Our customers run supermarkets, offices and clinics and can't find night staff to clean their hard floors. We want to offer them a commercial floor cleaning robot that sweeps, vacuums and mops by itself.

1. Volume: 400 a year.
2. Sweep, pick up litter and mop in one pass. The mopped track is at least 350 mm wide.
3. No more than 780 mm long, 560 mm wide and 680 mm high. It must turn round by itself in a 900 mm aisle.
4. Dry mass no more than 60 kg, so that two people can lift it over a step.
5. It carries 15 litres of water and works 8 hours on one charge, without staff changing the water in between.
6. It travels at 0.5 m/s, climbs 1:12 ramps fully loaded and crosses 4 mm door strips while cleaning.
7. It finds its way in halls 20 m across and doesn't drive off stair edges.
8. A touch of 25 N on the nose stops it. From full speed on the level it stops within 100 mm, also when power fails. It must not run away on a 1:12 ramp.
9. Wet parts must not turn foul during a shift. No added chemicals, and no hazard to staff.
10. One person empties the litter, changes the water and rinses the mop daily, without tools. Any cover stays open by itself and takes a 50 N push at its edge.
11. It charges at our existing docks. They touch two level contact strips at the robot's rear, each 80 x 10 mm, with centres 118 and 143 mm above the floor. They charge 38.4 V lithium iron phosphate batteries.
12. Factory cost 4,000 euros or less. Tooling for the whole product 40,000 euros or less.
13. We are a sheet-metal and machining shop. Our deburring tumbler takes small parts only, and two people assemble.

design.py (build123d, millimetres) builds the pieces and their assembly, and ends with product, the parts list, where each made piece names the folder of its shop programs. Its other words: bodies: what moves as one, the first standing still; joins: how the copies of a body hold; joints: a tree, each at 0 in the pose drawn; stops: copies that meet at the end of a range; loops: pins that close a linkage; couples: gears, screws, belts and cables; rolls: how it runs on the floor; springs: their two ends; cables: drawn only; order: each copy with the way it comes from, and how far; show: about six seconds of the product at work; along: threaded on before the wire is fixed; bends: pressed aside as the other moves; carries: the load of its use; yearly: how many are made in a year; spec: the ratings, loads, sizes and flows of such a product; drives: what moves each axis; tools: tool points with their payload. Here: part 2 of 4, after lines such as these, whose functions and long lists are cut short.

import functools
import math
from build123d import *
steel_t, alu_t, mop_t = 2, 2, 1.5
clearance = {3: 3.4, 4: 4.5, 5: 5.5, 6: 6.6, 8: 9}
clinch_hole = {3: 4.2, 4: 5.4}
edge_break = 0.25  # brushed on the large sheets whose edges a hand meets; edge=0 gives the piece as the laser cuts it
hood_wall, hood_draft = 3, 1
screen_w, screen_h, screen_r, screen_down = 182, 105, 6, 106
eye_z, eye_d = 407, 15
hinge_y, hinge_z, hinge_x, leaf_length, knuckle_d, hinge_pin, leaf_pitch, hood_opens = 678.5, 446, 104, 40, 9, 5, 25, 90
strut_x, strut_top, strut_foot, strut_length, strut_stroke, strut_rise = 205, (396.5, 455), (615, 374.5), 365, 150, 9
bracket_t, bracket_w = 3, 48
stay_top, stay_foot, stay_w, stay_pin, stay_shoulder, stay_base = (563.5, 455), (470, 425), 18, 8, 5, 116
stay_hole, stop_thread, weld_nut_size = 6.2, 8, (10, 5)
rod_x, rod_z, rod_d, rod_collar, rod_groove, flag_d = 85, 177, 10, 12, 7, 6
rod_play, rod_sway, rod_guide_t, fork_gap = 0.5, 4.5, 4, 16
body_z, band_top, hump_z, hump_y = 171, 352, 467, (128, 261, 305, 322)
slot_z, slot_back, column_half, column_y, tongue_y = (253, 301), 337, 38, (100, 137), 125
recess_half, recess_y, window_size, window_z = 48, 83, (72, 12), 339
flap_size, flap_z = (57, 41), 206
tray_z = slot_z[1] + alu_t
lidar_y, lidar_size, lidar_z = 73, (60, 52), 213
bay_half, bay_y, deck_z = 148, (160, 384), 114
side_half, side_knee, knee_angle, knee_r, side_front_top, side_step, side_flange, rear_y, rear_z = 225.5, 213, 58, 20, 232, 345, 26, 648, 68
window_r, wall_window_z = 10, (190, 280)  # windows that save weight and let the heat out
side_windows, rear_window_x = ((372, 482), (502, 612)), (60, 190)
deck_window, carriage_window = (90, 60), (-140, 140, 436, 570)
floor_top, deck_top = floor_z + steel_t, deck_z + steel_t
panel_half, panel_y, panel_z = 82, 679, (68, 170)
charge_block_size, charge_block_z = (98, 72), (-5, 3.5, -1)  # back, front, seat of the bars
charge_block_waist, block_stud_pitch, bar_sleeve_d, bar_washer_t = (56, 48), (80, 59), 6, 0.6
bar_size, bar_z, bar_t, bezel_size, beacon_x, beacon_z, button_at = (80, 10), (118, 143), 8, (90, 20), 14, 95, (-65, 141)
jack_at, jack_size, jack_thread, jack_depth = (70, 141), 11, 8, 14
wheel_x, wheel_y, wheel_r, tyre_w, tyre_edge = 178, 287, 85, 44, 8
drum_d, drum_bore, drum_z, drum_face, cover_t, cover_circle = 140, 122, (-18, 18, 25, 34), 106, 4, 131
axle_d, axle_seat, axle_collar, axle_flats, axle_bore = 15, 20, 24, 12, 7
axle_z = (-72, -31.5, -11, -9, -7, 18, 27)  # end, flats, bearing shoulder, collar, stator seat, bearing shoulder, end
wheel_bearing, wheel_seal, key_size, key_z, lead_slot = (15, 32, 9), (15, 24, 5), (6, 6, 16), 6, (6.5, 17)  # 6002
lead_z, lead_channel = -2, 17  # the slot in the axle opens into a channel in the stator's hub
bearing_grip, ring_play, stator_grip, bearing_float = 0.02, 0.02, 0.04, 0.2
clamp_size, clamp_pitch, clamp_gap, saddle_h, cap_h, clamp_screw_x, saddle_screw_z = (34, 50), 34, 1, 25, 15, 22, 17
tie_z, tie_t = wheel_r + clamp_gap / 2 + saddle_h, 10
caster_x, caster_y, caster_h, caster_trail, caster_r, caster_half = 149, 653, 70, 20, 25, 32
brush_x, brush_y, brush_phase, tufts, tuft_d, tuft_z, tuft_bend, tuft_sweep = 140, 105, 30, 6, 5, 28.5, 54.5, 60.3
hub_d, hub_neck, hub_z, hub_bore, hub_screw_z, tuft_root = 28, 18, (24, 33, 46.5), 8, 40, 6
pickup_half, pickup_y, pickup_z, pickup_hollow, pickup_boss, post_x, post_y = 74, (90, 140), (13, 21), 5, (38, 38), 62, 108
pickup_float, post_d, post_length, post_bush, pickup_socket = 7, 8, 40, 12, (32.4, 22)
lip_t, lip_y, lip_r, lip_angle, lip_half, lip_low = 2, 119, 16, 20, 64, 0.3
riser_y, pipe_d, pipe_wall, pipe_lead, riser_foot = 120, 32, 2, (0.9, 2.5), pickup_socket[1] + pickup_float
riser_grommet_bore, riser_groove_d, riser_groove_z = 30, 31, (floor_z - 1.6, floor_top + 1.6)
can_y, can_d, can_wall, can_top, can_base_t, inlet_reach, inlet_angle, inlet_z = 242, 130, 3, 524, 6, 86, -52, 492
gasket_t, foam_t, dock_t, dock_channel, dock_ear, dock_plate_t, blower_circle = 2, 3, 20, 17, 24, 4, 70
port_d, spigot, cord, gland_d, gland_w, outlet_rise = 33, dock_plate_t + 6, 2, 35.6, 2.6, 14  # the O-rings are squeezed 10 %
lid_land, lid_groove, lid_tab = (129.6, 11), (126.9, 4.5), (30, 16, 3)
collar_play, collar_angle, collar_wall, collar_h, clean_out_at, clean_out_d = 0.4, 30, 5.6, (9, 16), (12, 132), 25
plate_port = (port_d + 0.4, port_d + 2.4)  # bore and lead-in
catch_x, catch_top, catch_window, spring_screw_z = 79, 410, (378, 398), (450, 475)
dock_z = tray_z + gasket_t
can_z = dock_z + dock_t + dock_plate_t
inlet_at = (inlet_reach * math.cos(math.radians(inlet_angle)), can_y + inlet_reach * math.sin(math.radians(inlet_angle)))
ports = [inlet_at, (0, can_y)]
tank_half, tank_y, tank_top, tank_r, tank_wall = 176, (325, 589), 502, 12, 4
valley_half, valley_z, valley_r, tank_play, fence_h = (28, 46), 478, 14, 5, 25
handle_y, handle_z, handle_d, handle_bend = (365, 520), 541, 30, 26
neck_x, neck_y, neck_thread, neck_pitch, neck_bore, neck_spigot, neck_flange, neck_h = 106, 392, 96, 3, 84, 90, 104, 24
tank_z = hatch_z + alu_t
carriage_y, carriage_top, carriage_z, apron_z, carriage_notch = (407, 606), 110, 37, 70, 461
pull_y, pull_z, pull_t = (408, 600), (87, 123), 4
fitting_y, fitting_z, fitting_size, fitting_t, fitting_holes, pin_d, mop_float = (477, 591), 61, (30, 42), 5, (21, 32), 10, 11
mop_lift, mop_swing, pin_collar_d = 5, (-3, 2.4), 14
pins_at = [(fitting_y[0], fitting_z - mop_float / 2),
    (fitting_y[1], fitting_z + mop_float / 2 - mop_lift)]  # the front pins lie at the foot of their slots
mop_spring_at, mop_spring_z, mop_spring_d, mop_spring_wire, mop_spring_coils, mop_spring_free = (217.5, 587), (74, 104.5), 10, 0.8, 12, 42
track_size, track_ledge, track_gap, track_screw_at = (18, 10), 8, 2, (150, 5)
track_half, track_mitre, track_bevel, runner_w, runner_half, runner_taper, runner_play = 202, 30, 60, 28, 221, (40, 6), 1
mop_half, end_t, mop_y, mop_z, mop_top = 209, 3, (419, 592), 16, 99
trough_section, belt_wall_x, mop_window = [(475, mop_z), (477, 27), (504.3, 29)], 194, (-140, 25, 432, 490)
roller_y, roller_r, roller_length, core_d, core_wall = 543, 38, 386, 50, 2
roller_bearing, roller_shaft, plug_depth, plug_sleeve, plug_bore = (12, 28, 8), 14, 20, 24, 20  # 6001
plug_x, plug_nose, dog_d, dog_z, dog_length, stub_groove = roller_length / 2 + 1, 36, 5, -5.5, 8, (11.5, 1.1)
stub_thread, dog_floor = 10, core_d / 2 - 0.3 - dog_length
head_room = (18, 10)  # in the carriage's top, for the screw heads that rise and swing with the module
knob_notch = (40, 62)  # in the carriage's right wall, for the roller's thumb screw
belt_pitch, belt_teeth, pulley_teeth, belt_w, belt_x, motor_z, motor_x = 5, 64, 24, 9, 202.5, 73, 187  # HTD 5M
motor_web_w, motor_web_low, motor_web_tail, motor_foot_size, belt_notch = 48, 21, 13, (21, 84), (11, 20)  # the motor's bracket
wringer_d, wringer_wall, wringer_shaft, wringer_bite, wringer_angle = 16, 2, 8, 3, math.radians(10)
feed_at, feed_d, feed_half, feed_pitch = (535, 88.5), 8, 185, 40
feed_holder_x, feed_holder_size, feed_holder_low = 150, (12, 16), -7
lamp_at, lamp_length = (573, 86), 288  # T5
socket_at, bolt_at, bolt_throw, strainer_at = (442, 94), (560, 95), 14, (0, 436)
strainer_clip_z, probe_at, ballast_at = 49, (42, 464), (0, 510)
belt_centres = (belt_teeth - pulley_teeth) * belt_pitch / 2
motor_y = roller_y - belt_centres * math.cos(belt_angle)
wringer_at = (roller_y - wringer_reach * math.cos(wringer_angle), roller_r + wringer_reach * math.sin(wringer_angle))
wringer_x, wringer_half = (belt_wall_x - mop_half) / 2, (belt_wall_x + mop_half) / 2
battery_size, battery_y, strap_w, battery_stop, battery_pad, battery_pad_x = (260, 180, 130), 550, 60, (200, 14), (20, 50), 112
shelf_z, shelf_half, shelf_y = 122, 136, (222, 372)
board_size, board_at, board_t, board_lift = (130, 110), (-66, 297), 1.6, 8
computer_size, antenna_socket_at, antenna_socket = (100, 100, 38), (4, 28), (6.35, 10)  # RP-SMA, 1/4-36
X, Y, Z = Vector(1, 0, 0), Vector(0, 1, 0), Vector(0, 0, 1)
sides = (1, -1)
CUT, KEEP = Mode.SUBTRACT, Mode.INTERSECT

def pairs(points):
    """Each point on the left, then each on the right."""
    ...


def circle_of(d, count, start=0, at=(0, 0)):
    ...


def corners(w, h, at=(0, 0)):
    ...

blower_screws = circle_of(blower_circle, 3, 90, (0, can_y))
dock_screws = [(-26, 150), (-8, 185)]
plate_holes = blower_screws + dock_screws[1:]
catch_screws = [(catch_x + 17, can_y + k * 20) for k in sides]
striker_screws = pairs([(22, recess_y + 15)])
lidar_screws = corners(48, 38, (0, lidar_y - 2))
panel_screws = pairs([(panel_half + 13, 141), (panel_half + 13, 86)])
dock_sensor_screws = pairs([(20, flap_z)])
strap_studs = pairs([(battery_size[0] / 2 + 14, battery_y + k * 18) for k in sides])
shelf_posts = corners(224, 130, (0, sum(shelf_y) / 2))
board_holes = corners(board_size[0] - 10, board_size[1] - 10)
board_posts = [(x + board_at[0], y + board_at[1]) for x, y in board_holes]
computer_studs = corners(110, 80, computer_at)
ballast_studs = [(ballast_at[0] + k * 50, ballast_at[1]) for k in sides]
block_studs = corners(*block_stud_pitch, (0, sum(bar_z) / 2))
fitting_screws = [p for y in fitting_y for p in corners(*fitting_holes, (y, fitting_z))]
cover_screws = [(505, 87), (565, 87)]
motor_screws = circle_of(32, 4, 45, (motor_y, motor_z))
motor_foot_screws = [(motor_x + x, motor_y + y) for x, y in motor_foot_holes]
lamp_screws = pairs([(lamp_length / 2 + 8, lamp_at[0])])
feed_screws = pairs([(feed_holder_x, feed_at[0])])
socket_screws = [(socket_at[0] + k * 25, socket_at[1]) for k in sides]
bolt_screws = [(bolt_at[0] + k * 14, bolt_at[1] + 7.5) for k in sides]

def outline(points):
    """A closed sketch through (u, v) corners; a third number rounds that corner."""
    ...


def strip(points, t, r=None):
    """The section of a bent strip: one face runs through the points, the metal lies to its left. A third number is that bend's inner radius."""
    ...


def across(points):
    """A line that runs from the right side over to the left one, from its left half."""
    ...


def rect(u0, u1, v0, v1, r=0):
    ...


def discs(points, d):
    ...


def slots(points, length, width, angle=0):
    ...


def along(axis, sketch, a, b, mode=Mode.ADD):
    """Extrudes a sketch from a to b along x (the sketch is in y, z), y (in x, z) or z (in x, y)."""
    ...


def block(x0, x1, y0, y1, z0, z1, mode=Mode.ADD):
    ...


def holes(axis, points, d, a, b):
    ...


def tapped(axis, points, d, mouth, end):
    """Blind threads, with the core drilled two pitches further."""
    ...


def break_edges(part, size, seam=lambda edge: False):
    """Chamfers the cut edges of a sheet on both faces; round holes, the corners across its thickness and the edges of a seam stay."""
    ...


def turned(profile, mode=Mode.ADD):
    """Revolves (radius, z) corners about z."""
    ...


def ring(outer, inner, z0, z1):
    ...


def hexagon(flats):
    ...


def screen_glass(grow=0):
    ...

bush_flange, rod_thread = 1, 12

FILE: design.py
def make_rear_plate(edge=edge_break):
    with BuildPart() as part:
        along("y", rect(-side_half, side_half, rear_z, slot_z[1]), rear_y, rear_y + steel_t)
        for s in sides:
            block(s * (caster_x - caster_half - 0.1), s * (caster_x + caster_half + 0.1), rear_y, rear_y + steel_t, rear_z, deck_z, CUT)
            along("y", rect(*sorted(s * x for x in rear_window_x), *wall_window_z, window_r), rear_y, rear_y + steel_t, CUT)
        along("y", rect(-78, 78, 122, 166, 6), rear_y, rear_y + steel_t, CUT)
        holes("y", [(0, flap_z)], 12, rear_y, rear_y + steel_t)
        holes("y", panel_screws, clinch_hole[4], rear_y, rear_y + steel_t)
        holes("y", dock_sensor_screws, clinch_hole[3], rear_y, rear_y + steel_t)
        break_edges(part, edge)
    return part.part


def make_caster_bracket():
    with BuildPart() as part:
        along("y", strip(across([(caster_half, caster_h), (caster_half, deck_z)]), bracket_t), -21, 21)
        holes("z", [(0, 0)], 8.4, caster_h, caster_h + bracket_t)
    return part.part


def make_charge_panel():
    with BuildPart() as part:
        along("z", strip(across([(panel_half, panel_y), (panel_half, rear_y + 2 * steel_t), (panel_half + 21, rear_y + 2 * steel_t)])[::-1], steel_t),
            *panel_z)
        along("y", slots([(0, z) for z in bar_z], bezel_size[0] + 0.4, bezel_size[1] + 0.4), panel_y - steel_t, panel_y, CUT)
        holes("y", pairs([(beacon_x, beacon_z)]), 16.2, panel_y - steel_t, panel_y)
        holes("y", [button_at], 19.2, panel_y - steel_t, panel_y)
        holes("y", [jack_at], jack_thread + 0.2, panel_y - steel_t, panel_y)
        holes("y", block_studs, 4, panel_y - steel_t, panel_y)
        holes("y", panel_screws, clearance[4], rear_y, rear_y + 2 * steel_t)
    return part.part


bar_rows = [(0, k * (bar_z[1] - bar_z[0]) / 2) for k in sides]
bar_studs, bar_thread = [(k * 25, y) for _, y in bar_rows for k in sides], 5


def charge_block_outline():
    (w, h), (gap, waist) = charge_block_size, charge_block_waist
    top = across([(gap / 2, waist / 2, 5.5), (gap / 2, h / 2, 2), (w / 2, h / 2, 4)])
    return outline(top + [(-x, -y, r) for x, y, r in top])


def make_charge_block():
    """z = 0 lies against the inside of the panel, where four studs hold it. The bars' screws pass through brass sleeves."""
    back, front, seat = charge_block_z
    with BuildPart() as part:
        along("z", charge_block_outline(), back, 0)
        along("z", slots(bar_rows, *bezel_size), 0, front)
        along("z", slots(bar_rows, bar_size[0] + 0.4, bar_size[1] + 0.4), seat, front, CUT)
        holes("z", bar_studs, bar_sleeve_d + 0.1, back, front)
        holes("z", corners(*block_stud_pitch), clearance[4], back, 0)
    return part.part


def make_charge_bar():
    with BuildPart() as part:
        along("z", slots([(0, 0)], *bar_size), 0, bar_t)
        tapped("z", [(x, 0) for x, _ in bar_studs[:2]], 3, 0, bar_thread)
    return part.part


def make_battery_strap():
    half, top = battery_size[0] / 2 + 0.5, deck_top + battery_size[2] + gasket_t
    with BuildPart() as part:
        along("y", strip(across([(half, top), (half, deck_top), (half + 22, deck_top)]), steel_t), battery_y - strap_w / 2, battery_y + strap_w / 2)
        holes("z", strap_studs, clearance[4], deck_top, deck_top + steel_t)
    return part.part


def make_battery_pad():
    w, d = battery_pad
    with BuildPart() as part:
        along("z", rect(-w / 2, w / 2, -d / 2, d / 2), 0, foam_t)
    return part.part


def make_battery_stop():
    w, h = battery_stop
    with BuildPart() as part:
        along("y", outline([(-w / 2, 0), (w / 2, 0), (w / 2, h, 3), (-w / 2, h, 3)]), -steel_t / 2, steel_t / 2)
    return part.part


def make_board_shelf():
    with BuildPart() as part:
        along("z", rect(-shelf_half, shelf_half, *shelf_y, 6), shelf_z, shelf_z + alu_t)
        holes("z", shelf_posts, clearance[4], shelf_z, shelf_z + alu_t)
        holes("z", board_posts, clinch_hole[3], shelf_z, shelf_z + alu_t)
        holes("z", computer_studs, 3, shelf_z, shelf_z + alu_t)
    return part.part


def make_control_board():
    with BuildPart() as part:
        along("z", rect(-board_size[0] / 2, board_size[0] / 2, -board_size[1] / 2, board_size[1] / 2), 0, board_t)
        holes("z", board_holes, 3.2, 0, board_t)
    return part.part


# Drive wheel: z runs outward from the middle of the tyre

def make_axle():
    end, flats, inner, collar, seat, outer, tip = axle_z
    r, fit = (axle_d - ring_play) / 2, (axle_seat + stator_grip) / 2
    with BuildPart() as part:
        turned([(0, key_z - 0.7), (axle_bore / 2, key_z - 2), (axle_bore / 2, end), (r - 0.5, end), (r, end + 0.5), (r, inner), (fit, inner),
            (fit, collar), (axle_collar / 2, collar), (axle_collar / 2, seat), (fit, seat), (fit, outer - 0.5), (fit - 0.5, outer), (r, outer),
            (r, tip - 0.5), (r - 0.5, tip), (0, tip)])
        for s in sides:
            block(-r, r, s * axle_flats / 2, s * axle_d, end, flats, CUT)
        along("y", slots([(0, key_z)], key_size[2], key_size[0], 90), axle_seat / 2 - 3.5, axle_collar, CUT)
        along("y", slots([(0, lead_z)], lead_slot[1], lead_slot[0], 90), 0, -axle_collar, CUT)
    return part.part


def make_drum():
    mouth, floor, rim, face = drum_z
    seat, width = wheel_bearing[1], wheel_bearing[2] + bearing_float
    grip = (seat - bearing_grip) / 2
    with BuildPart() as part:
        turned([(drum_bore / 2 + 0.5, mouth), (drum_d / 2, mouth), (drum_d / 2, rim), (drum_face / 2, face), (0, face), (0, floor + width + 2),
            (seat / 2 - 3, floor + width + 2), (seat / 2 - 3, floor + width), (grip, floor + width), (grip, floor + 0.5), (grip + 0.5, floor),
            (drum_bore / 2, floor), (drum_bore / 2, mouth + 0.5)])
        tapped("z", circle_of(cover_circle, 6), 4, mouth, mouth + 10)
    return part.part


def make_wheel_cover():
    mouth, shoulder = drum_z[0], axle_z[2]
    seat, seal, spigot = wheel_bearing[1] / 2, wheel_seal[1] / 2, drum_bore / 2 - 0.03
    floor, grip = shoulder - wheel_bearing[2], seat - bearing_grip / 2
    with BuildPart() as part:
        turned([(seal, floor - 8), (seat, floor - 8), (seat, floor - 4), (seat + 4, mouth - cover_t), (drum_d / 2, mouth - cover_t),
            (drum_d / 2, mouth), (spigot, mouth), (spigot, mouth + 2.5), (spigot - 0.5, mouth + 3), (21, mouth + 3), (21, shoulder),
            (grip + 0.5, shoulder), (grip, shoulder - 0.5), (grip, floor), (seal, floor)])
        holes("z", circle_of(cover_circle, 6), clearance[4], mouth - cover_t, mouth)
    return part.part


def make_tyre():
    with BuildPart() as part:
        turned([(drum_d / 2 + 0.05, -tyre_w / 2), (wheel_r, -tyre_w / 2, tyre_edge), (wheel_r, tyre_w / 2, tyre_edge),
            (drum_d / 2 + 0.05, tyre_w / 2)])
    return part.part


def clamp_half(high):
    """z = 0 is the axle, x = 0 the bay's wall."""
    length, width = clamp_size
    along("z", rect(-length, 0, -width / 2, width / 2), clamp_gap / 2, high + clamp_gap / 2)
    block(-length, 0, -axle_d / 2 - 0.1, axle_d / 2 + 0.1, 0, axle_flats / 2, CUT)


clamp_holes = [(-clamp_screw_x, k * clamp_pitch / 2) for k in sides]


def make_saddle():
    with BuildPart() as part:
        clamp_half(saddle_h)
        holes("z", clamp_holes, clearance[6], 0, saddle_h + 1)
        tapped("x", [(k * clamp_pitch / 2, saddle_screw_z) for k in sides], 6, 0, -13)
    return part.part


tie_half = bay_half - steel_t - 1
tie_holes = pairs([(bay_half - steel_t + x, y) for x, y in clamp_holes])


def make_axle_tie():
    """It lies on both saddles and takes the wheels' moment off the walls."""
    with BuildPart() as part:
        block(-tie_half, tie_half, -clamp_size[1] / 2, clamp_size[1] / 2, 0, tie_t)
        holes("z", tie_holes, 6, 0, tie_t)
    return part.part


def make_axle_cap():
    with BuildPart() as part:
        clamp_half(cap_h)
        holes("z", clamp_holes, clearance[6], 0, cap_h + 1)
    return part.part


# Dry path

def make_brush_hub():
    low, step, top = hub_z
    with BuildPart() as part:
        turned([(0, low), (hub_d / 2 - 1, low), (hub_d / 2, low + 1), (hub_d / 2, step), (hub_neck / 2, step + 2), (hub_neck / 2, top),
            (hub_bore / 2, top), (hub_bore / 2, step - 1), (hub_bore / 2 - 0.1, step - 1), (hub_bore / 2 - 0.1, step - 1.7), (0, step - 3.1)])
        for k in range(tufts):
            way = X.rotate(Axis.Z, 360 * k / tufts)
            bore = outline([(tuft_root - 0.3 * tuft_d, 0), (hub_d, 0), (hub_d, tuft_d / 2), (tuft_root, tuft_d / 2)])
            revolve(Plane((0, 0, tuft_z), x_dir=way) * bore, Axis((0, 0, tuft_z), way), mode=CUT)
        holes("x", [(0, hub_screw_z)], 4, 0, hub_neck)
    return part.part


def make_felt_ring():
    return ring(21, hub_bore + 0.4, 0, 3)


def lip_y_at(x, r):
    """The lip's two wings sweep forward from an arc of radius r behind the pipe's mouth."""
    a = math.radians(lip_angle)
    return lip_y + r / math.cos(a) - abs(x) * math.tan(a)


def pickup_hollow_outline():
    x, r = pickup_half - 5, lip_r + lip_t + 0.1
    return outline([(-x, pickup_y[0] - 10, 4), (x, pickup_y[0] - 10, 4), (x, lip_y_at(x, r), 3.2), (0, lip_y_at(0, r), r), (-x, lip_y_at(x, r), 3.2)])


def make_pickup():
    with BuildPart() as part:
        along("z", rect(-pickup_half, pickup_half, *pickup_y, 2), *pickup_z)
        along("z", discs([(0, riser_y)], pickup_boss[0]), pickup_z[1], pickup_boss[1])
        along("z", pickup_hollow_outline(), pickup_z[0], pickup_z[0] + pickup_hollow, CUT)
        holes("z", [(0, riser_y)], pickup_socket[0], pickup_socket[1], pickup_boss[1])
        holes("z", [(0, riser_y)], pipe_d - 2 * pipe_wall, pickup_z[0], pickup_socket[1])
        holes("z", pairs([(post_x, post_y)]), clearance[4], *pickup_z)
    return part.part


def make_pickup_lip():
    """It wipes the floor and leads the dirt to the mouth, where all the air comes from the front: 8.5 l/s through 700 mm2 is 12 m/s."""
    line = [(-lip_half, lip_y_at(lip_half, lip_r)), (0, lip_y_at(0, lip_r), lip_r), (lip_half, lip_y_at(lip_half, lip_r))]
    with BuildPart() as part:
        along("z", strip(line, lip_t), lip_low, pickup_z[0] + pickup_hollow)
    return part.part


riser_length, inlet_length, outlet_length = dock_z + 2 - riser_foot, inlet_z - 16 - (can_z - spigot), spigot + can_base_t + outlet_rise


def pipe(length, top):
    """With a lead-in at its top or its foot."""
    r, (deep, long) = pipe_d / 2, pipe_lead
    outside = [(r, 0), (r, length - long), (r - deep, length)] if top else [(r - deep, 0), (r, long), (r, length)]
    with BuildPart() as part:
        turned([(r - pipe_wall, 0), *outside, (r - pipe_wall, length)])
    return part.part


def make_riser():
    """The floor's grommet grips it in a groove, and so keeps its top in the dock's gasket."""
    with BuildPart() as part:
        add(pipe(riser_length, True))
        add(pipe(riser_length, False), mode=KEEP)
        add(ring(pipe_d + 1, riser_groove_d, *(z - riser_foot for z in riser_groove_z)), mode=CUT)
    return part.part


def make_inlet_pipe():
    return pipe(inlet_length, False)


def make_outlet_pipe():
    """The dock's O-ring drags on this pipe, and not on the filter that is pushed over its top."""
    return pipe(outlet_length, False)


def lobes(circles):
    """The outline drawn tight round (x, y, radius) circles, given anticlockwise."""
    def touch(a, b):
        turn = math.atan2(b[1] - a[1], b[0] - a[0]) - math.acos((a[2] - b[2]) / math.hypot(b[0] - a[0], b[1] - a[1]))
        return turn % math.tau

    def on(c, a):
        return c[0] + c[2] * math.cos(a), c[1] + c[2] * math.sin(a)

    with BuildSketch() as sketch:
        with BuildLine():
            for k, c in enumerate(circles):
                after = circles[(k + 1) % len(circles)]
                a, b = touch(circles[k - 1], c), touch(c, after)
                ThreePointArc(on(c, a), on(c, a + (b - a) % math.tau / 2), on(c, b))
                Line(on(c, b), on(after, b))
        make_face()
    return sketch.sketch


def dock_way():
    return lobes([(0, riser_y, port_d / 2), (*inlet_at, port_d / 2)])


def dock_plan():
    return lobes([(0, can_y, can_d / 2 + 3), (0, riser_y, dock_ear), (*inlet_at, dock_ear)])


def canister_plan(grow=0):
    return lobes([(0, can_y, can_d / 2 + 3 + grow), (*inlet_at, dock_ear - 1 + grow)])


def make_dock():
    with BuildPart() as part:
        along("z", dock_plan(), dock_z, dock_z + dock_t)
        along("z", dock_way(), dock_z, dock_z + dock_channel, CUT)
        holes("z", ports, port_d, dock_z, dock_z + dock_t)
        holes("z", [clean_out_at], clean_out_d, dock_z, dock_z + dock_t)
        holes("z", ports, gland_d, dock_z + dock_t - gland_w, dock_z + dock_t)
        holes("z", blower_screws + dock_screws, clearance[4], dock_z, dock_z + dock_t)
        holes("z", blower_screws + dock_screws, 9, dock_z + 8, dock_z + dock_t)
    return part.part


def make_dock_gasket():
    with BuildPart() as part:
        along("z", dock_plan(), 0, foam_t)
        holes("z", [(0, riser_y)], pipe_d - 1.5, 0, foam_t)
        holes("z", [(0, can_y)], port_d, 0, foam_t)
        holes("z", blower_screws + dock_screws, 8.4, 0, foam_t)
    return part.part


def make_dock_plate():
    """It shuts the O-rings' glands. The canister stands on it, and its flared collar finds the ports from 4 mm aside."""
    straight, top = (can_z + h for h in collar_h)
    collar_flare = (top - straight) * math.tan(math.radians(collar_angle))
    with BuildPart() as part:
        along("z", canister_plan(collar_play + collar_wall), can_z - dock_plate_t, top)
        along("z", canister_plan(collar_play), can_z, straight, CUT)
        loft([Plane.XY.offset(z) * canister_plan(collar_play + flare) for z, flare in ((straight, 0), (top, collar_flare))], mode=CUT)
        for p in ports:
            with Locations((*p, can_z)):
                CounterSinkHole(plate_port[0] / 2, plate_port[1] / 2, dock_plate_t, 90)
        holes("z", plate_holes, 9, can_z - dock_plate_t, can_z)
    return part.part


def make_blower_gasket():
    with BuildPart() as part:
        along("z", discs([(0, 0)], 88), 0, foam_t)
        holes("z", [(0, 0)], port_d, 0, foam_t)
        holes("z", circle_of(blower_circle, 3, 90), 8.4, 0, foam_t)
    return part.part


def make_canister_base():
    with BuildPart() as part:
        along("z", canister_plan(), can_z, can_z + can_base_t)
        holes("z", ports, pipe_d + 0.2, can_z, can_z + can_base_t)
    return part.part


def inlet_way():
    return Vector(math.cos(math.radians(inlet_angle)), math.sin(math.radians(inlet_angle)))


groove_z = (can_top - lid_groove[1] - gland_w / 2, can_top - lid_groove[1] + gland_w / 2)


def make_canister():
    """About its own axis."""
    with BuildPart() as part:
        add(ring(can_d, can_d - 2 * can_wall, can_z + can_base_t, can_top))
        add(ring(can_d + 1, lid_groove[0], *groove_z), mode=CUT)
        add(ring(can_d + 1, lid_land[0], can_top - lid_land[1], can_top), mode=CUT)
        extrude(Plane((0, 0, inlet_z), z_dir=inlet_way()) * discs([(0, 0)], pipe_d + 0.2), can_d, mode=CUT)
        holes("x", [(0, z) for z in spring_screw_z], clearance[3], 0, can_d)
    return part.part


def lid_profile():
    """Outside from the rim up, and inside from the rim up; z = 0 lies on the canister."""
    r = can_d / 2
    return [(r + 3.3, -10), (r + 3, 2.5, 1.5), (r - 0.5, 2.5, 1), (r - 13, 14, 5), (0, 14)], [(r + 1.4, -10), (r + 0.3, -7.5), (r + 0.15, 0, 0.4),
        (r - 1.5, 0), (r - 14, 11.5, 2.5), (0, 11.5)]


def make_lid_tab():
    """For the thumb, on the rim."""
    w, reach, t = lid_tab
    with BuildPart() as part:
        along("z", rect(can_d / 2 - 6, can_d / 2 + reach, -w / 2, w / 2, 6), -10, t - 10)
        holes("z", [(0, 0)], can_d + 4, -10, 0)
    return part.part


def make_canister_lid():
    outside, inside = lid_profile()
    with BuildPart() as part:
        turned(outside + inside[::-1])
        add(make_lid_tab())
    return part.part


def make_canister_spring():
    x, tip, nose = can_d / 2, catch_x - 0.8, catch_window[1] - 5
    with BuildPart() as part:
        along("y", strip([(x, spring_screw_z[1] + 12), (x, spring_screw_z[0] - 10), (tip, catch_top + 8), (tip, nose + 5), (tip + 4, nose),
            (tip - 3, nose - 12)], 0.5, 2), -11, 11)
        holes("x", [(0, z) for z in spring_screw_z], clearance[3], x - 1, x + 2)
    return part.part

def make_canister_catch():
    with BuildPart() as part:
        along("y", strip([(catch_x, catch_top), (catch_x, tray_z), (catch_x + 26, tray_z)], steel_t), can_y - 32, can_y + 32)
        for s in sides:
            along("x", outline([(can_y + s * 33, tray_z + 30), (can_y + s * 33, catch_top + 1), (can_y + s * 21, catch_top + 1)]), catch_x - 1,
                catch_x + 3, CUT)
        along("x", rect(can_y - 13, can_y + 13, *catch_window, 1), catch_x - 1, catch_x + 3, CUT)
        holes("z", catch_screws, clearance[4], tray_z, tray_z + steel_t)
    return part.part


# Tank

@functools.cache
def tank_body(sunk):
    """A valley between the necks leaves 48 mm for the hand under the handle."""
    (low, high), top = valley_half, tank_top - sunk
    shift = sunk * math.tan(math.atan2(tank_top - valley_z, high - low) / 2)
    left = [(low + shift, valley_z - sunk, valley_r + sunk), (high + shift, top, valley_r - sunk), (tank_half - sunk, top, valley_r - sunk),
        (tank_half - sunk, tank_z + sunk, valley_r - sunk)]
    with BuildPart() as part:
        along("y", outline(across(left)), tank_y[0] + sunk, tank_y[1] - sunk)
        ends = part.faces().sort_by(Axis.Y)
        fillet(ends[0].edges() + ends[-1].edges(), tank_r - sunk)
    return part.part


def handle_body(sunk):
    (y0, y1), foot = handle_y, valley_z + sunk
    with BuildPart() as part:
        with BuildLine(Plane.YZ) as grip:
            FilletPolyline((y0, foot), (y0, handle_z), (y1, handle_z), (y1, foot), radius=handle_bend)
        with BuildSketch(Plane((0, y0, foot))):
            Circle(handle_d / 2 - sunk)
        sweep(path=grip.line)
    return part.part


def make_tank_handle():
    """Moulded apart from the tank, whose two-part mould cannot form both it and the valley"""
    with BuildPart() as part:
        add(handle_body(0))
        add(handle_body(tank_wall), mode=CUT)
    return part.part


def make_tank():
    with BuildPart() as part:
        add(tank_body(0))
        add(tank_body(tank_wall), mode=CUT)
        holes("z", pairs([(neck_x, neck_y)]), neck_spigot + 0.4, tank_top - tank_wall - 2, tank_top + 1)
    return part.part


def neck_profile():
    r = neck_thread / 2
    return [(r - 1.5, neck_h), (r, neck_h - 1.5), (r, 9), (r - 2, 9), (r - 2, 4), (neck_flange / 2, 4), (neck_flange / 2, 0), (neck_spigot / 2, 0),
        (neck_spigot / 2, -tank_wall)]


def make_tank_neck():
    with BuildPart() as part:
        turned([(neck_bore / 2, neck_h), *neck_profile(), (neck_bore / 2, -tank_wall)])
    return part.part


# Mop module

def make_track():
    """The front one; y = 0 is its inner face. Its ends are cut aslant, so that ledge and wall funnel the runner in."""
    mitre, bevel = (math.tan(math.radians(a)) for a in (track_mitre, track_bevel))
    with BuildPart() as part:
        along("x", outline(track_section()), -side_half, side_half)
        for s in sides:
            split(bisect_by=Plane((s * track_half, 0, carriage_top), z_dir=(s, mitre, bevel)), keep=Keep.BOTTOM)
        holes("z", pairs([(track_screw_at[0], track_screw_at[1] - track_size[0])]), 4, deck_z - track_size[1], deck_z)
    return part.part


def track_section():
    """The runner lies on the ledge, with 2.5 mm of room under the deck."""
    w, h = track_size
    return [(-w, deck_z - h), (0, deck_z - h), (0, carriage_top), (-track_ledge, carriage_top), (-track_ledge, deck_z), (-w, deck_z)]


runner_y = [carriage_y[k] - s * (track_gap + track_ledge - runner_play - runner_w / 2) for k, s in enumerate(sides)]


def make_runner():
    (long, deep), half = runner_taper, runner_w / 2
    top = across([(runner_half - long, half, 20), (runner_half, half - deep, 3)])
    with BuildPart() as part:
        along("z", outline(top + [(-x, -y, r) for x, y, r in top]), 0, mop_t)
    return part.part


def make_carriage(edge=edge_break):
    y0, y1 = carriage_y
    with BuildPart() as part:
        along("y", strip(across([(side_half, carriage_top), (side_half, carriage_z)])[::-1], mop_t), y0 + 4, y1)
        along("x", strip([(y0 + 5, carriage_top), (y0, carriage_top), (y0, apron_z)], mop_t), 4 - side_half, side_half - 4)
        along("x", rect(y0, carriage_notch, 0, apron_z - 1), -250, 250, CUT)
        along("x", slots([(y, fitting_z - 15) for y in fitting_y], 2 * 15 + mop_float + pin_d + 1.5 + 1, pin_d + 1.5, 90), -250, 250, CUT)
        holes("x", fitting_screws, clinch_hole[3], -250, 250)
        holes("z", lamp_screws, head_room[1], carriage_top - mop_t, carriage_top)
        along("z", slots(motor_foot_screws, *head_room, 90), carriage_top - mop_t, carriage_top, CUT)
        along("x", rect(roller_y - knob_notch[0] / 2, roller_y + knob_notch[0] / 2, 0, knob_notch[1], 8), -250, -200, CUT)
        along("z", rect(*carriage_window, window_r), carriage_top - mop_t, carriage_top, CUT)
        along("x", rect(socket_at[0] - 19.5, socket_at[0] + 19.5, socket_at[1] - 9.5, socket_at[1] + 9.5, 2), -250, -200, CUT)
        holes("x", socket_screws + bolt_screws, clinch_hole[3], -250, -200)
        break_edges(part, edge)
    return part.part


def make_pull_plate():
    with BuildPart() as part:
        along("x", rect(*pull_y, *pull_z, 2), side_half, side_half + pull_t)
    return part.part


def make_fitting():
    w, h = fitting_size
    with BuildPart() as part:
        along("z", rect(-w / 2, w / 2, -h / 2, h / 2, 3), 0, fitting_t)
        along("z", slots([(0, 0)], pin_d + mop_float + 0.1, pin_d + 1, 90), 0, fitting_t, CUT)
        holes("z", corners(*fitting_holes), clearance[3], 0, fitting_t)
    return part.part


pin_collar = side_half - mop_t - 0.5 - mop_half - end_t


def pin_profile():
    """z = 0 lies on the end plate."""
    tip = pin_collar + mop_t + fitting_t
    return [(2.45, -end_t), (2.45, 0), (pin_collar_d / 2, 0), (pin_collar_d / 2, pin_collar), (pin_d / 2, pin_collar), (pin_d / 2, tip - 0.5),
        (pin_d / 2 - 0.5, tip)]


def make_float_pin():
    with BuildPart() as part:
        turned([(0, -end_t), *pin_profile(), (0, pin_profile()[-1][1])])
    return part.part


def make_end_plate():
    """x = 0 is its middle."""
    y0, y1 = mop_y
    edge = [(y0, mop_z), (477, mop_z), (477, 26), (507, 26), (507, mop_z), (y1 - 3, mop_z, 16), (y1 - 3, 44), (y1 + 8, 50), (y1 + 8, 72),
        (y1 - 3, 78), (y1 - 3, mop_top - 2), (486, mop_top - 2, 3), (486, 72, 3), (y0, 72, 3)]
    with BuildPart() as part:
        along("x", outline(edge), -end_t / 2, end_t / 2)
        for points, d in (([(roller_y, roller_r)], clearance[6]), ([wringer_at], clearance[4]), (cover_screws, 3), (pins_at, 5)):
            holes("x", points, d, -end_t, end_t)
    return part.part


def make_mop_cheek():
    with BuildPart() as part:
        along("x", rect(mop_y[0] - 1, 467, 30, 66, 1), -end_t / 2, end_t / 2)
    return part.part


def make_spring_seat():
    """The spring stands on its shoulders at z = 0, round its tongue."""
    half, tongue = mop_spring_at[0] - mop_half - end_t, mop_spring_d / 2 - mop_spring_wire - 0.5
    with BuildPart() as part:
        along("y", outline([(-half, -4, 1), (half, -4, 1), (half, 0), (tongue, 0), (tongue, 6, 2), (-tongue, 6, 2), (-tongue, 0), (-half, 0)]),
            -end_t / 2, end_t / 2)
    return part.part


def make_mop_spring():
    return ring(mop_spring_d, mop_spring_d - 2 * mop_spring_wire, 0, mop_spring_z[1] - mop_spring_z[0])


def make_trough():
    """Its lip ends 1.5 mm short of the sponge, so that the dirt rides up to the wringer and drips in."""
    with BuildPart() as part:
        along("x", strip([(mop_y[0], 70), (mop_y[0], mop_z), *trough_section], mop_t), -mop_half, mop_half)
        along("z", rect(belt_wall_x + mop_t + 0.5, mop_half + 1, 490, 520), 20, 40, CUT)
        holes("z", [(belt_x, strainer_at[1])], 6, mop_z, mop_z + mop_t)
        holes("y", [(strainer_at[0], strainer_clip_z)], clearance[3], mop_y[0], mop_y[0] + mop_t)
    return part.part


def make_belt_wall():
    """It ends the trough, keeps the belt dry and carries the wringer's left end; x = 0 is its wet face."""
    front, low, top, rear = mop_y[0] + mop_t + 0.1, mop_z + mop_t + 0.1, mop_top - 2, roller_y - core_d / 2 - 2
    edge = [(front, top, 2), (front, low, 1.5), (473.6, low, 1.5), (475.6, 28.6, 3), (rear, 31.6, 1), (rear, top, 2)]
    with BuildPart() as part:
        along("x", outline(edge), 0, mop_t)
        along("x", slots([(motor_y, motor_z + 20)], 40 + 24, 24, 90), 0, mop_t, CUT)
        holes("x", [wringer_at], clearance[4], 0, mop_t)
    return part.part


def make_mop_cover(edge=edge_break):
    """The trough is rinsed and the strainer unclipped through its window, which lies under the carriage's."""
    top, x = mop_top + mop_t, mop_half + end_t + mop_t
    with BuildPart() as part:
        along("x", strip([(mop_y[1], 22), (mop_y[1], top), (mop_y[0] + 5, top)], mop_t), 0.5 - mop_half, mop_half - 0.5)
        along("y", strip(across([(x, top), (x, 80)])[::-1], mop_t), 492, 580)
        holes("x", cover_screws, clearance[3], -250, 250)
        holes("z", lamp_screws + feed_screws, clearance[4], mop_top, top)
        holes("z", ballast_studs, 4, mop_top, top)
        holes("z", [probe_at], 12.2, mop_top, top)
        along("z", rect(*mop_window, window_r), mop_top, top, CUT)
        along("z", slots(motor_foot_screws, 8, clearance[4], 90), mop_top, top, CUT)
        break_edges(part, edge)
    return part.part


def make_motor_bracket():
    """Its foot lies on the belt wall and reaches back to the cover's flange; the belt goes on through the notch."""
    front, low = motor_y - motor_web_w / 2, motor_z - motor_web_low
    edge, rear = motor_x + motor_foot_size[0], front + motor_foot_size[1]
    with BuildPart() as part:
        along("y", strip([(edge, mop_top), (motor_x, mop_top), (motor_x, low)], steel_t), front, rear)
        along("x", outline([(front + motor_web_w, low), (rear, low), (rear, mop_top - motor_web_tail)]), motor_x, motor_x + steel_t, CUT)
        along("z", rect(edge - belt_notch[0], edge + belt_notch[0], motor_y - belt_notch[1] / 2, motor_y + belt_notch[1] / 2, steel_t),
            mop_top - steel_t, mop_top, CUT)
        holes("x", [(motor_y, motor_z)], 25.2, motor_x, motor_x + steel_t)
        holes("x", motor_screws, clearance[4], motor_x, motor_x + steel_t)
        holes("z", motor_foot_screws, clinch_hole[4], mop_top - steel_t, mop_top)
    return part.part


def make_reflector():
    with BuildPart() as part:
        along("x", strip([(mop_y[1] - 4, 79), (mop_y[1] - 4, mop_top), (lamp_at[0] - 15, mop_top), (lamp_at[0] - 23, 87)], 0.8, 1), -164, 164)
        holes("z", lamp_screws, clearance[4], mop_top - 1, mop_top)
    return part.part


feed_jets = [k * feed_pitch for k in range(-4, 5)]


def make_feed_bar():
    with BuildPart() as part:
        along("x", discs([(0, 0)], feed_d), -feed_half, feed_half)
        holes("x", [(0, 0)], feed_d - 2, -feed_half, feed_half)
        holes("z", [(x, 0) for x in feed_jets], 1, 0, -feed_d)
    return part.part


def make_feed_holder():
    w, d = feed_holder_size
    with BuildPart() as part:
        block(-w / 2, w / 2, -d / 2, d / 2, feed_holder_low, mop_top - feed_at[1])
        holes("x", [(0, 0)], feed_d + 0.1, -w, w)
        holes("z", [(0, 0)], 4, 0, mop_top - feed_at[1])
        holes("y", [(0, 0)], 4, -d, 0)
    return part.part


# The sponge and its core are changed as one. With the thumb screw out, the roller's right end drops, and it pulls off both plugs.

def core_slot(s):
    """For a plug's dog; the sketch is in x, z."""
    return slots([(0, s * (plug_x + dog_z + 10))], 20 + dog_d + 5, dog_d + 0.5, 90)


def make_roller_core():
    with BuildPart() as part:
        add(ring(core_d, core_d - 2 * core_wall, -roller_length / 2, roller_length / 2))
        for s in sides:
            along("y", core_slot(s), 0, core_d, CUT)
    return part.part


stub_clip = -1 - 2 * roller_bearing[2] - 0.1


def stub_profile():
    """z = 0 is the plug's collar."""
    r, neck, end = (roller_bearing[0] - ring_play) / 2, roller_shaft / 2, mop_half - plug_x
    return [(r - 0.5, -plug_depth - 1), (r, -plug_depth - 0.5), (r, -1), (neck - 0.5, -1), (neck, 0), (neck, end)]


def make_roller_shaft():
    """A stub on each end plate."""
    end = mop_half - plug_x
    with BuildPart() as part:
        turned([(0, -plug_depth - 1), *stub_profile(), (0, end)])
        add(ring(roller_shaft, stub_groove[0], stub_clip - stub_groove[1], stub_clip), mode=CUT)
        tapped("z", [(0, 0)], 6, end, end - stub_thread)
    return part.part


plug_tip = mop_half - 1 - plug_x


def plug_spigot():
    """The core rides on a short land, on which it can tilt."""
    fit = core_d / 2 - core_wall - 0.1
    return [(plug_nose / 2 - 1, -plug_depth), (plug_nose / 2, 1 - plug_depth), (plug_nose / 2, -14), (fit - 0.6, -9.5), (fit, -4), (fit, 0)]


def make_roller_plug():
    """z = 0 is its collar."""
    seat = (roller_bearing[1] - bearing_grip) / 2
    with BuildPart() as part:
        turned([(seat + 0.5, -plug_depth), *plug_spigot(), (core_d / 2, 0), (core_d / 2, 1.5), (plug_sleeve / 2, 1.5), (plug_sleeve / 2, plug_tip - 0.5),
            (plug_sleeve / 2 - 0.5, plug_tip), (plug_bore / 2, plug_tip), (plug_bore / 2, -1), (seat, -1), (seat, 0.5 - plug_depth)])
        holes("y", [(0, dog_z)], dog_d, dog_floor, core_d)
    return part.part


def make_wringer():
    return ring(wringer_d, wringer_d - 2 * wringer_wall, 1.3 - wringer_half, wringer_half - 1.3)


def make_wringer_shaft():
    with BuildPart() as part:
        along("z", discs([(0, 0)], wringer_shaft), -wringer_half, wringer_half)
        for s in sides:
            tapped("z", [(0, 0)], 4, s * wringer_half, s * (wringer_half - 10))
    return part.part


# Standard parts, to their catalogue sizes

@functools.cache
def make_screw(name):
    """A button head (ISO7380), cap screw (ISO4762) or hexagon bolt (ISO4017), from its name."""
    kind, size = name.split()
    d, length = (float(v) for v in size[1:].split("x"))
    with BuildPart() as part:
        if kind == "ISO4017":
            along("z", discs([(0, 0)], d), -length, 0)
            along("z", hexagon(10), 0, 4)
        elif kind == "ISO4762":
            head, high, key = {3: 5.5, 4: 7, 5: 8.5, 6: 10}[d] / 2, d, {3: 2.5, 4: 3, 5: 4, 6: 5}[d]
            turned([(0, -length), (d / 2, -length), (d / 2, 0), (head, 0), (head, high), (0, high)])
        else:
            head, high, key = {3: 5.7, 4: 7.6, 5: 9.5, 6: 10.5}[d] / 2, 0.55 * d, {3: 2, 4: 2.5, 5: 3, 6: 4}[d]
            turned([(0, -length), (d / 2, -length), (d / 2, 0), (head, 0), (head, 0.15 * high), (0.78 * head, 0.68 * high), (0.45 * head, high),
                (0, high)])
        if kind != "ISO4017":
            along("z", hexagon(key), 0.4 * high, high, CUT)
    return part.part


def make_set_screw(length):
    with BuildPart() as part:
        along("z", discs([(0, 0)], 4), -length, 0)
        along("z", hexagon(2), -0.4 * length, 0, CUT)
    return part.part


def make_nut(d, flats, high):
    with BuildPart() as part:
        along("z", hexagon(flats), 0, high)
        holes("z", [(0, 0)], d, 0, high)
    return part.part


def make_weld_nut():
    with BuildPart() as part:
        add(make_bar(weld_nut_size[0], *weld_nut_size))
        holes("z", [(0, 0)], 6, 0, weld_nut_size[1])
    return part.part


def make_lock_nut(d):
    flats, high, top = {3: (5.5, 2.4, 4), 4: (7, 3.2, 5), 6: (10, 5.2, 7), 8: (13, 6.8, 9.2)}[d]
    with BuildPart() as part:
        add(make_nut(d, flats, high))
        turned([(d / 2, high), (0.47 * flats, high), (0.47 * flats, top - 0.8), (0.4 * flats, top), (d / 2, top)])
    return part.part


@functools.cache
def make_clinch(name):
    """A self-clinching nut, stud, pilot pin or standoff, from its name."""
    kind, size = name.split()
    d, *length = (int(v) for v in size[1:].split("x"))
    shank = clinch_hole[d] / 2
    with BuildPart() as part:
        if kind == "CLINCH":
            r, high = {3: (3.15, 1.5), 4: (3.95, 2)}[d]
            turned([(d / 2, -0.9), (shank, -0.9), (shank, 0), (r, 0), (r, high), (d / 2, high)])
        elif kind == "STUD":
            along("z", discs([(0, 0)], d), 0, length[0])
        elif kind == "PIN":
            turned([(0, 0), (d / 2 + 0.04, 0), (d / 2 + 0.04, 1.5), (d / 2, 2), (d / 2, length[0] - 4), (0.8, length[0]), (0, length[0])])
        else:
            add(ring(2 * shank, d, 0, length[0]))
    return part.part


def make_o_ring(bore):
    with BuildPart() as part:
        Torus((bore + cord) / 2, cord / 2)
    return part.part


def make_shoulder_screw(length):
    """z = 0 is the shoulder's foot."""
    r, head = stay_pin / 2, stay_shoulder + 2.5
    with BuildPart() as part:
        turned([(0, -length), (3, -length), (3, 0), (r, 0), (r, stay_shoulder), (6.5, stay_shoulder), (6.5, head), (0, head)])
        along("z", hexagon(4), head - 2.5, head, CUT)
    return part.part


clip_lift = 4.5


def make_cable_clip():
    """The cable runs along x."""
    with BuildPart() as part:
        block(-7, 7, -7, 7, 0, 1.2)
        along("x", discs([(0, clip_lift)], 7.6), -4, 4)
        holes("x", [(0, clip_lift)], 5.4, -4, 4)
    return part.part


def make_hood_pad():
    with BuildPart() as part:
        turned([(0, -3), (4.2, -3), (5, 0), (0, 0)])
    return part.part


def make_standoff(length):
    """M4, tapped at both ends."""
    with BuildPart() as part:
        along("z", hexagon(7), 0, length)
        holes("z", [(0, 0)], 4, length - 10, length)
        holes("z", [(0, 0)], 4, 0, 10)
    return part.part


def make_post():
    """M4, tapped at both ends."""
    with BuildPart() as part:
        along("z", discs([(0, 0)], post_d), 0, post_length)
        holes("z", [(0, 0)], 4, post_length - 10, post_length)
        holes("z", [(0, 0)], 4, 0, 10)
    return part.part


def make_thumb_screw():
    with BuildPart() as part:
        turned([(0, -10), (3, -10), (3, 0), (6, 0), (6, 10), (11.5, 10), (12, 10.5), (12, 14.5), (11.5, 15), (0, 15)])
    return part.part


def make_circlip():
    with BuildPart() as part:
        add(ring(15.4, stub_groove[0], 0, 1))
        block(-1, 1, 0, 10, 0, 1, CUT)
    return part.part


def make_clean_out_plug():
    """z = 0 lies on the dock."""
    r, roof_t = clean_out_d / 2, dock_t - dock_channel
    with BuildPart() as part:
        turned([(0, -roof_t - 1.5), (r - 0.5, -roof_t - 1.5), (r + 0.6, -roof_t - 0.3), (r + 0.6, -roof_t), (r, -roof_t), (r, 0), (r + 3, 0), (r + 3, 2),
            (3, 2), (3, 10), (6, 10), (6, 14, 2), (0, 14)])
    return part.part


def make_clip():
    with BuildPart() as part:
        add(ring(14, rod_groove, 0, 0.9))
        block(-2.9, 2.9, 0, 8, 0, 0.9, CUT)
    return part.part


def make_rings(size):
    """A ball bearing's inner and outer ring."""
    bore, outer, width = size
    middle = bore + 0.32 * (outer - bore)
    return ring(middle, bore, 0, width), ring(outer, middle + 0.2, 0, width)


def make_bush(bore, outer, flange, length):
    with BuildPart() as part:
        turned([(bore / 2, -length), (outer / 2, -length), (outer / 2, 0), (flange / 2, 0), (flange / 2, bush_flange), (bore / 2, bush_flange)])
    return part.part


def make_disc(d, high):
    with BuildPart() as part:
        along("z", discs([(0, 0)], d), 0, high)
    return part.part


def make_grommet(hole, bore=None):
    r, inner = hole / 2, (bore or hole - 4) / 2
    with BuildPart() as part:
        turned([(inner, -1.5), (r + 2.5, -1.5), (r + 2.5, 0), (r, 0), (r, 2), (r + 2.5, 2), (r + 2.5, 3.5), (inner, 3.5)])
    return part.part


def make_hinge_pin():
    with BuildPart() as part:
        turned([(0, -2 * leaf_length - 0.5), (hinge_pin / 2, -2 * leaf_length - 0.5), (hinge_pin / 2, 2 - leaf_length),
            (hinge_pin / 2 + 0.04, 4 - leaf_length), (hinge_pin / 2 + 0.04, 0), (4, 0), (4, 1.5), (0, 1.5)])
    return part.part


def make_key():
    with BuildPart() as part:
        along("y", slots([(0, key_z)], key_size[2], key_size[0], 90), axle_seat / 2 - 3.5, axle_seat / 2 - 3.5 + key_size[1])
    return part.part



def make_stator():
    with BuildPart() as part:
        along("z", discs([(0, 0)], 111), axle_z[4], 15)
        for k in range(27):
            extrude(Plane.XY.offset(axle_z[4]).rotated((0, 0, 360 * k / 27)) * rect(52.5, 57, -1.2, 1.2), 22, mode=CUT)
        add(ring(104, 66, -10.5, 17))
        holes("z", [(0, 0)], axle_seat, -20, 20)
        block(-key_size[0] / 2, key_size[0] / 2, 0, axle_seat / 2 + 2.8, -20, 20, CUT)
        block(-3.5, 3.5, -lead_channel, 0, -20, 20, CUT)
    return part.part


def make_encoder_board():
    with BuildPart() as part:
        block(-12, 12, -31, -19, axle_z[4] - 3.5, axle_z[4])
        along("z", discs([(0, 0)], 64), -20, 0, KEEP)
    return part.part


def make_gearmotor(d, gear, can, boss, circle, thread, depth):
    """z = 0 is its front face."""
    with BuildPart() as part:
        turned([(0, -gear - can), (d / 2 - 2, -gear - can), (d / 2 - 0.2, 2 - gear - can), (d / 2 - 0.2, -gear), (d / 2, -gear), (d / 2, 0),
            (boss / 2, 0), (boss / 2, 2.5), (4.05, 2.5), (4.05, -8), (0, -8)])
        holes("z", circle_of(circle, 4, 45), thread, -depth, 0)
    return part.part


def make_motor_shaft(length):
    with BuildPart() as part:
        along("z", discs([(0, 0)], 8), -8, length)
        block(3, 5, -5, 5, 3.5, length, CUT)
    return part.part


pulley_r = pulley_teeth * belt_pitch / math.tau - 0.57


def make_pulley(bore, hub):
    """z = 0 is the middle of the belt."""
    with BuildPart() as part:
        along("z", discs([(0, 0)], 2 * pulley_r), -5, 5)
        holes("z", circle_of(2 * pulley_r - 1, pulley_teeth, 180 / pulley_teeth), 3.2, -5, 5)
        for s in sides:
            along("z", discs([(0, 0)], 43), s * 5, s * 6)
        if hub:
            along("z", discs([(0, 0)], 18), -6, -6 - hub)
        holes("x", [(0, -6 - hub / 2 if hub else 0)], 4, 0, 10 if hub else 20)
        holes("z", [(0, 0)], bore, -20, 20)
    return part.part


def make_belt():
    """Round the roller's pulley at the origin, and the motor's along x."""
    step, r = 360 / pulley_teeth, pulley_r - 0.3
    teeth = [((k + 0.5) * belt_pitch, s * r) for k in range((belt_teeth - pulley_teeth) // 2) for s in sides]
    teeth += circle_of(2 * r, pulley_teeth, 90 + step / 2)[:pulley_teeth // 2] + circle_of(2 * r, pulley_teeth, step / 2 - 90,
        (belt_centres, 0))[:pulley_teeth // 2]
    with BuildPart() as part:
        along("z", slots([(belt_centres / 2, 0)], belt_centres + 2 * pulley_r + 3.4, 2 * pulley_r + 3.4), -belt_w / 2, belt_w / 2)
        along("z", slots([(belt_centres / 2, 0)], belt_centres + 2 * pulley_r, 2 * pulley_r), -belt_w, belt_w, CUT)
        along("z", discs(teeth, 2.4), -belt_w / 2, belt_w / 2)
    return part.part


def make_tuft():
    a = math.radians(tuft_sweep)
    with BuildPart() as part:
        with BuildLine(Plane.XZ) as line:
            Line((tuft_root, tuft_z), (hub_d / 2 + 2, tuft_z))
            TangentArc((hub_d / 2 + 2, tuft_z), (hub_d / 2 + 2 + tuft_bend * math.sin(a), tuft_z - tuft_bend * (1 - math.cos(a))), tangent=(1, 0))
        with BuildSketch(Plane.YZ.offset(tuft_root)):
            with Locations((0, tuft_z)):
                Circle(tuft_d / 2 - 0.05)
        sweep(path=line.line)
    return part.part


def make_caster_head():
    with BuildPart() as part:
        turned([(0, -10), (6, -10), (6, -4), (18, -4), (18, -1), (17, 0), (4, 0), (4, 15), (0, 15)])
    return part.part


def make_caster_fork():
    """It trails toward +y."""
    z = caster_r - caster_h
    with BuildPart() as part:
        along("x", outline([(-18, -4.1), (caster_trail + 14, -4.1, 3), (caster_trail + 14, z + 10), (caster_trail + 6, z - 9, 6), (4, z - 9, 14),
            (-18, -24, 12)]), -13, 13)
        block(-11, 11, -30, 60, -60, -12, CUT)
        holes("z", [(0, 0)], 12.1, -10.1, 0)
        along("x", discs([(caster_trail, z)], 6), -14.5, 14.5)
    return part.part


def make_caster_wheel():
    with BuildPart() as part:
        turned([(3.05, -10.8), (7, -10.8), (7, -7), (17, -7), (17, -9), (caster_r, -9, 4), (caster_r, 9, 4), (17, 9), (17, 7), (7, 7), (7, 10.8),
            (3.05, 10.8)])
    return part.part


strut_shut = math.dist(strut_top, strut_foot)


def make_ball_stud():
    with BuildPart() as part:
        along("z", hexagon(8), 0, 3)
        along("z", discs([(0, 0)], 6), -10, 0)
        along("z", discs([(0, 0)], 4.3), 0, strut_rise)
        with Locations((0, 0, strut_rise)):
            Sphere(4)
    return part.part


def ball_socket():
    """The ball is at the origin, the shank along x."""
    along("z", discs([(0, 0)], 13), -2.4, 5.6)
    along("x", discs([(0, 0)], 8), 5.2, 16)
    add(Solid.make_sphere(4.1), mode=CUT)


def make_strut_tube():
    with BuildPart() as part:
        ball_socket()
        along("x", discs([(0, 0)], 15), 16, strut_stroke + 46)
        holes("x", [(0, 0)], 12, 22, strut_stroke + 36)
        holes("x", [(0, 0)], 6.1, strut_stroke + 36, strut_stroke + 46)
    return part.part


def make_strut_rod():
    with BuildPart() as part:
        ball_socket()
        along("x", discs([(0, 0)], 6), 16, strut_length - strut_stroke - 36)
        along("x", discs([(0, 0)], 11.9), strut_length - strut_stroke - 36, strut_length - strut_stroke - 26)
    return part.part


def make_screen():
    """z = 0 is the hood's face."""
    with BuildPart() as part:
        along("z", screen_glass(), -hood_wall - 0.2, 0)
        along("z", rect(-98, 98, -screen_h / 2 - 2.5, screen_h / 2 + 8, 6), -9, -hood_wall - 0.2)
        block(-72, 72, -35, 38, -20, -9)
    return part.part


def make_speaker():
    with BuildPart() as part:
        turned([(0, -17), (13, -17), (13, -9), (23, -3), (25, -3), (25, 0), (22, 0), (8, -4), (0, -3)])
    return part.part


def make_eye():
    with BuildPart() as part:
        turned([(0, -20), (14, -20), (14, -9), (eye_d / 2 - 0.1, -9), (eye_d / 2 - 0.1, 0), (5, 0), (5, -0.5), (0, -0.5)])
    return part.part


def make_stop_switch():
    """z = 0 is the panel's face."""
    with BuildPart() as part:
        turned([(0, -42), (10.5, -42), (10.5, -14), (11, -14), (11, 0), (14.5, 0), (14.5, 9), (9.1, 9), (9.1, 1), (0, 1)])
    return part.part


def make_stop_button():
    with BuildPart() as part:
        turned([(0, 5), (9, 5), (9, 13), (15, 13), (15, 27, 4), (0, 28.5)])
    return part.part


def make_panel_unit(thread, head, high, depth):
    """A button or sensor with a threaded barrel."""
    with BuildPart() as part:
        turned([(0, -depth), (thread / 2, -depth), (thread / 2, 0), (head / 2, 0), (head / 2, high - 0.8), (head / 2 - 0.8, high),
            (head / 2 - 3.5, high), (head / 2 - 3.5, high - 0.6), (0, high - 0.6)])
    return part.part


def make_jack():
    """For the plug of a hand-held charger; z = 0 is the panel's face."""
    with BuildPart() as part:
        along("z", rect(-jack_size / 2, jack_size / 2, -jack_size / 2, jack_size / 2, 0.5), 0, 1)
        along("z", discs([(0, 0)], jack_thread), -jack_depth, 0)
        add(ring(5.7, 2.5, -9, 1), mode=CUT)
    return part.part


def make_lidar():
    w, d = lidar_size
    with BuildPart() as part:
        along("z", rect(-w / 2, w / 2, -d / 2 - 1, d / 2 - 1, 4), 0, slot_z[0] - lidar_z)
        turned([(0, 40), (21.5, 40), (21.5, 86, 1.5), (0, 86)])
        holes("z", [(x, y - lidar_y) for x, y in lidar_screws], 3, 0, 8)
    return part.part


def make_depth_camera():
    with BuildPart() as part:
        block(-43, 43, recess_y + alu_t + 0.2, recess_y + 26, 328, band_top - 2.2)
        block(-30, 30, recess_y + 7, recess_y + 26, 328, band_top)
        along("y", slots([(0, window_z)], window_size[0] - 0.6, window_size[1] - 0.6), recess_y + 0.2, recess_y + 5)
        holes("z", striker_screws, 3, band_top - 8, band_top)
    return part.part


def make_fork_switch():
    """z = 0 lies on the rod guide. The flag runs along z and breaks the beam after 1.5 mm."""
    with BuildPart() as part:
        block(-14, 14, -25, -15, 0, 3)
        block(-4, 4, -25, -10, 0, 26)
        block(-fork_gap / 2 - 4, fork_gap / 2 + 4, -12, 4, 19, 26)
        block(-fork_gap / 2, fork_gap / 2, -4, 5, 18, 27, CUT)
        holes("z", pairs([(9, -20)]), clearance[3], 0, 3)
    return part.part


def make_cased(size, foot, points, d):
    """A cased unit on a flange 3 thick, with screw holes."""
    with BuildPart() as part:
        along("z", rect(-foot[0] / 2, foot[0] / 2, -foot[1] / 2, foot[1] / 2, 3), 0, 3)
        along("z", rect(-size[0] / 2, size[0] / 2, -size[1] / 2, size[1] / 2, 2), 3, size[2])
        holes("z", points, clearance[d], 0, 3)
    return part.part


def make_computer():
    """The socket for its antenna stands on top."""
    (d, high), top = antenna_socket, computer_size[2]
    with BuildPart() as part:
        add(make_cased(computer_size, (120, 100), corners(110, 80), 3))
        along("z", discs([antenna_socket_at], d), top, top + high)
    return part.part


def make_battery():
    w, d, h = battery_size
    with BuildPart() as part:
        block(-w / 2, w / 2, -d / 2, d / 2, 0, h)
        fillet(part.edges(), 5)
        block(60, 100, -d / 2 - 12, -d / 2 + 6, h - 40, h - 22)
    return part.part


def make_pump():
    """Its two ports point up."""
    with BuildPart() as part:
        along("z", rect(-33, 33, -14, 14, 3), 0, 3)
        block(-14, 14, -14, 14, 3, 12)
        along("y", discs([(0, 26)], 36), -20, 45)
        block(-20, 20, -52, -20, 6, 46)
        along("z", discs(pairs([(11, -38)]), 7), 46, 58)
        holes("z", pairs([(27, 0)]), clearance[4], 0, 3)
    return part.part


def make_water_valve():
    with BuildPart() as part:
        add(make_cased((36, 28, 40), (36, 56), [(0, 22), (0, -22)], 4))
        along("z", discs(pairs([(10, 0)]), 7), 40, 52)
    return part.part


def make_blower():
    """z = 0 is its inlet face."""
    with BuildPart() as part:
        turned([(0, -62), (24, -62), (24, -34), (46, -34, 4), (46, 0, 2), (16, 0), (16, -26), (0, -26)])
        block(16, 46, 0, 62, -31, -5)
        block(19, 43, 0, 62, -28, -8, CUT)
        holes("z", [(0, 0)], 86, -28, -8)
        holes("z", circle_of(blower_circle, 3, 90), 4, -7, 0)
    return part.part

def make_air_filter():
    """z = 0 lies on the canister's base."""
    with BuildPart() as part:
        turned([(14, outlet_rise), (pipe_d / 2 - 0.4, outlet_rise), (pipe_d / 2 - 0.4, 2), (pipe_d / 2 + 1, 0), (24, 0), (24, 40), (38, 40), (38, 135),
            (0, 135), (0, 130), (14, 130)])
        holes("z", circle_of(78, 30), 5, 45, 130)
    return part.part


def make_elbow():
    """The socket opens downward, the spigot points to -x."""
    bore = pipe_d - 2 * pipe_wall
    with BuildPart() as part:
        turned([(0, -30), (19, -30), (19, 18, 7), (0, 18)])
        along("x", discs([(0, 0)], pipe_d), -28, 0)
        holes("z", [(0, 0)], pipe_d + 0.1, -30, -16)
        holes("z", [(0, 0)], bore + 1, -16, 15)
        holes("x", [(0, 0)], bore, -28, 0)
    return part.part


def make_tank_cap():
    """z = 0 lies on the neck."""
    with BuildPart() as part:
        turned([(neck_thread / 2, -18), (55, -18), (54, 3, 2), (7, 3), (7, 0), (neck_thread / 2, 0)])
        holes("z", circle_of(114, 20), 11, -14, 4)
    return part.part


def make_cap_elbow():
    with BuildPart() as part:
        along("z", discs([(0, 0)], 14), -13, 0)
        along("z", hexagon(19), 0, 6)
        along("z", discs([(0, 0)], 14), 6, 20)
        along("y", discs([(0, 13)], 9), -24, 0)
        holes("z", [(0, 0)], 6, -13, 16)
        holes("y", [(0, 13)], 5, -24, 0)
    return part.part


def make_tank_insert(d, length):
    """A dip tube or a filter cartridge; it screws on the elbow under the cap."""
    with BuildPart() as part:
        turned([(3, -length), (d / 2, -length), (d / 2, -20), (11, -16), (11, 0), (7, 0), (7, -11), (3, -11)])
    return part.part


def make_water_coupling():
    with BuildPart() as part:
        turned([(3, -24), (4.5, -24), (4.5, -12), (7, -12), (7, 0), (10, 0), (10, 22), (3, 22)])
    return part.part


coupling_ports, coupling_contacts = pairs([(13, 0)]), [(k * 4, s * 3) for k in (-1, 0, 1) for s in sides]


def make_mop_socket():
    """z = 0 lies on the carriage's wall, and z points outward."""
    with BuildPart() as part:
        along("z", rect(-30, 30, -11, 11, 3), 0, 3)
        along("z", rect(-19, 19, -9, 9, 2), -10, 8)
        holes("z", pairs([(25, 0)]), clearance[3], 0, 3)
        holes("z", coupling_ports, 6, 0, 8)
        along("z", discs(coupling_contacts, 2), 8, 15)
    return part.part
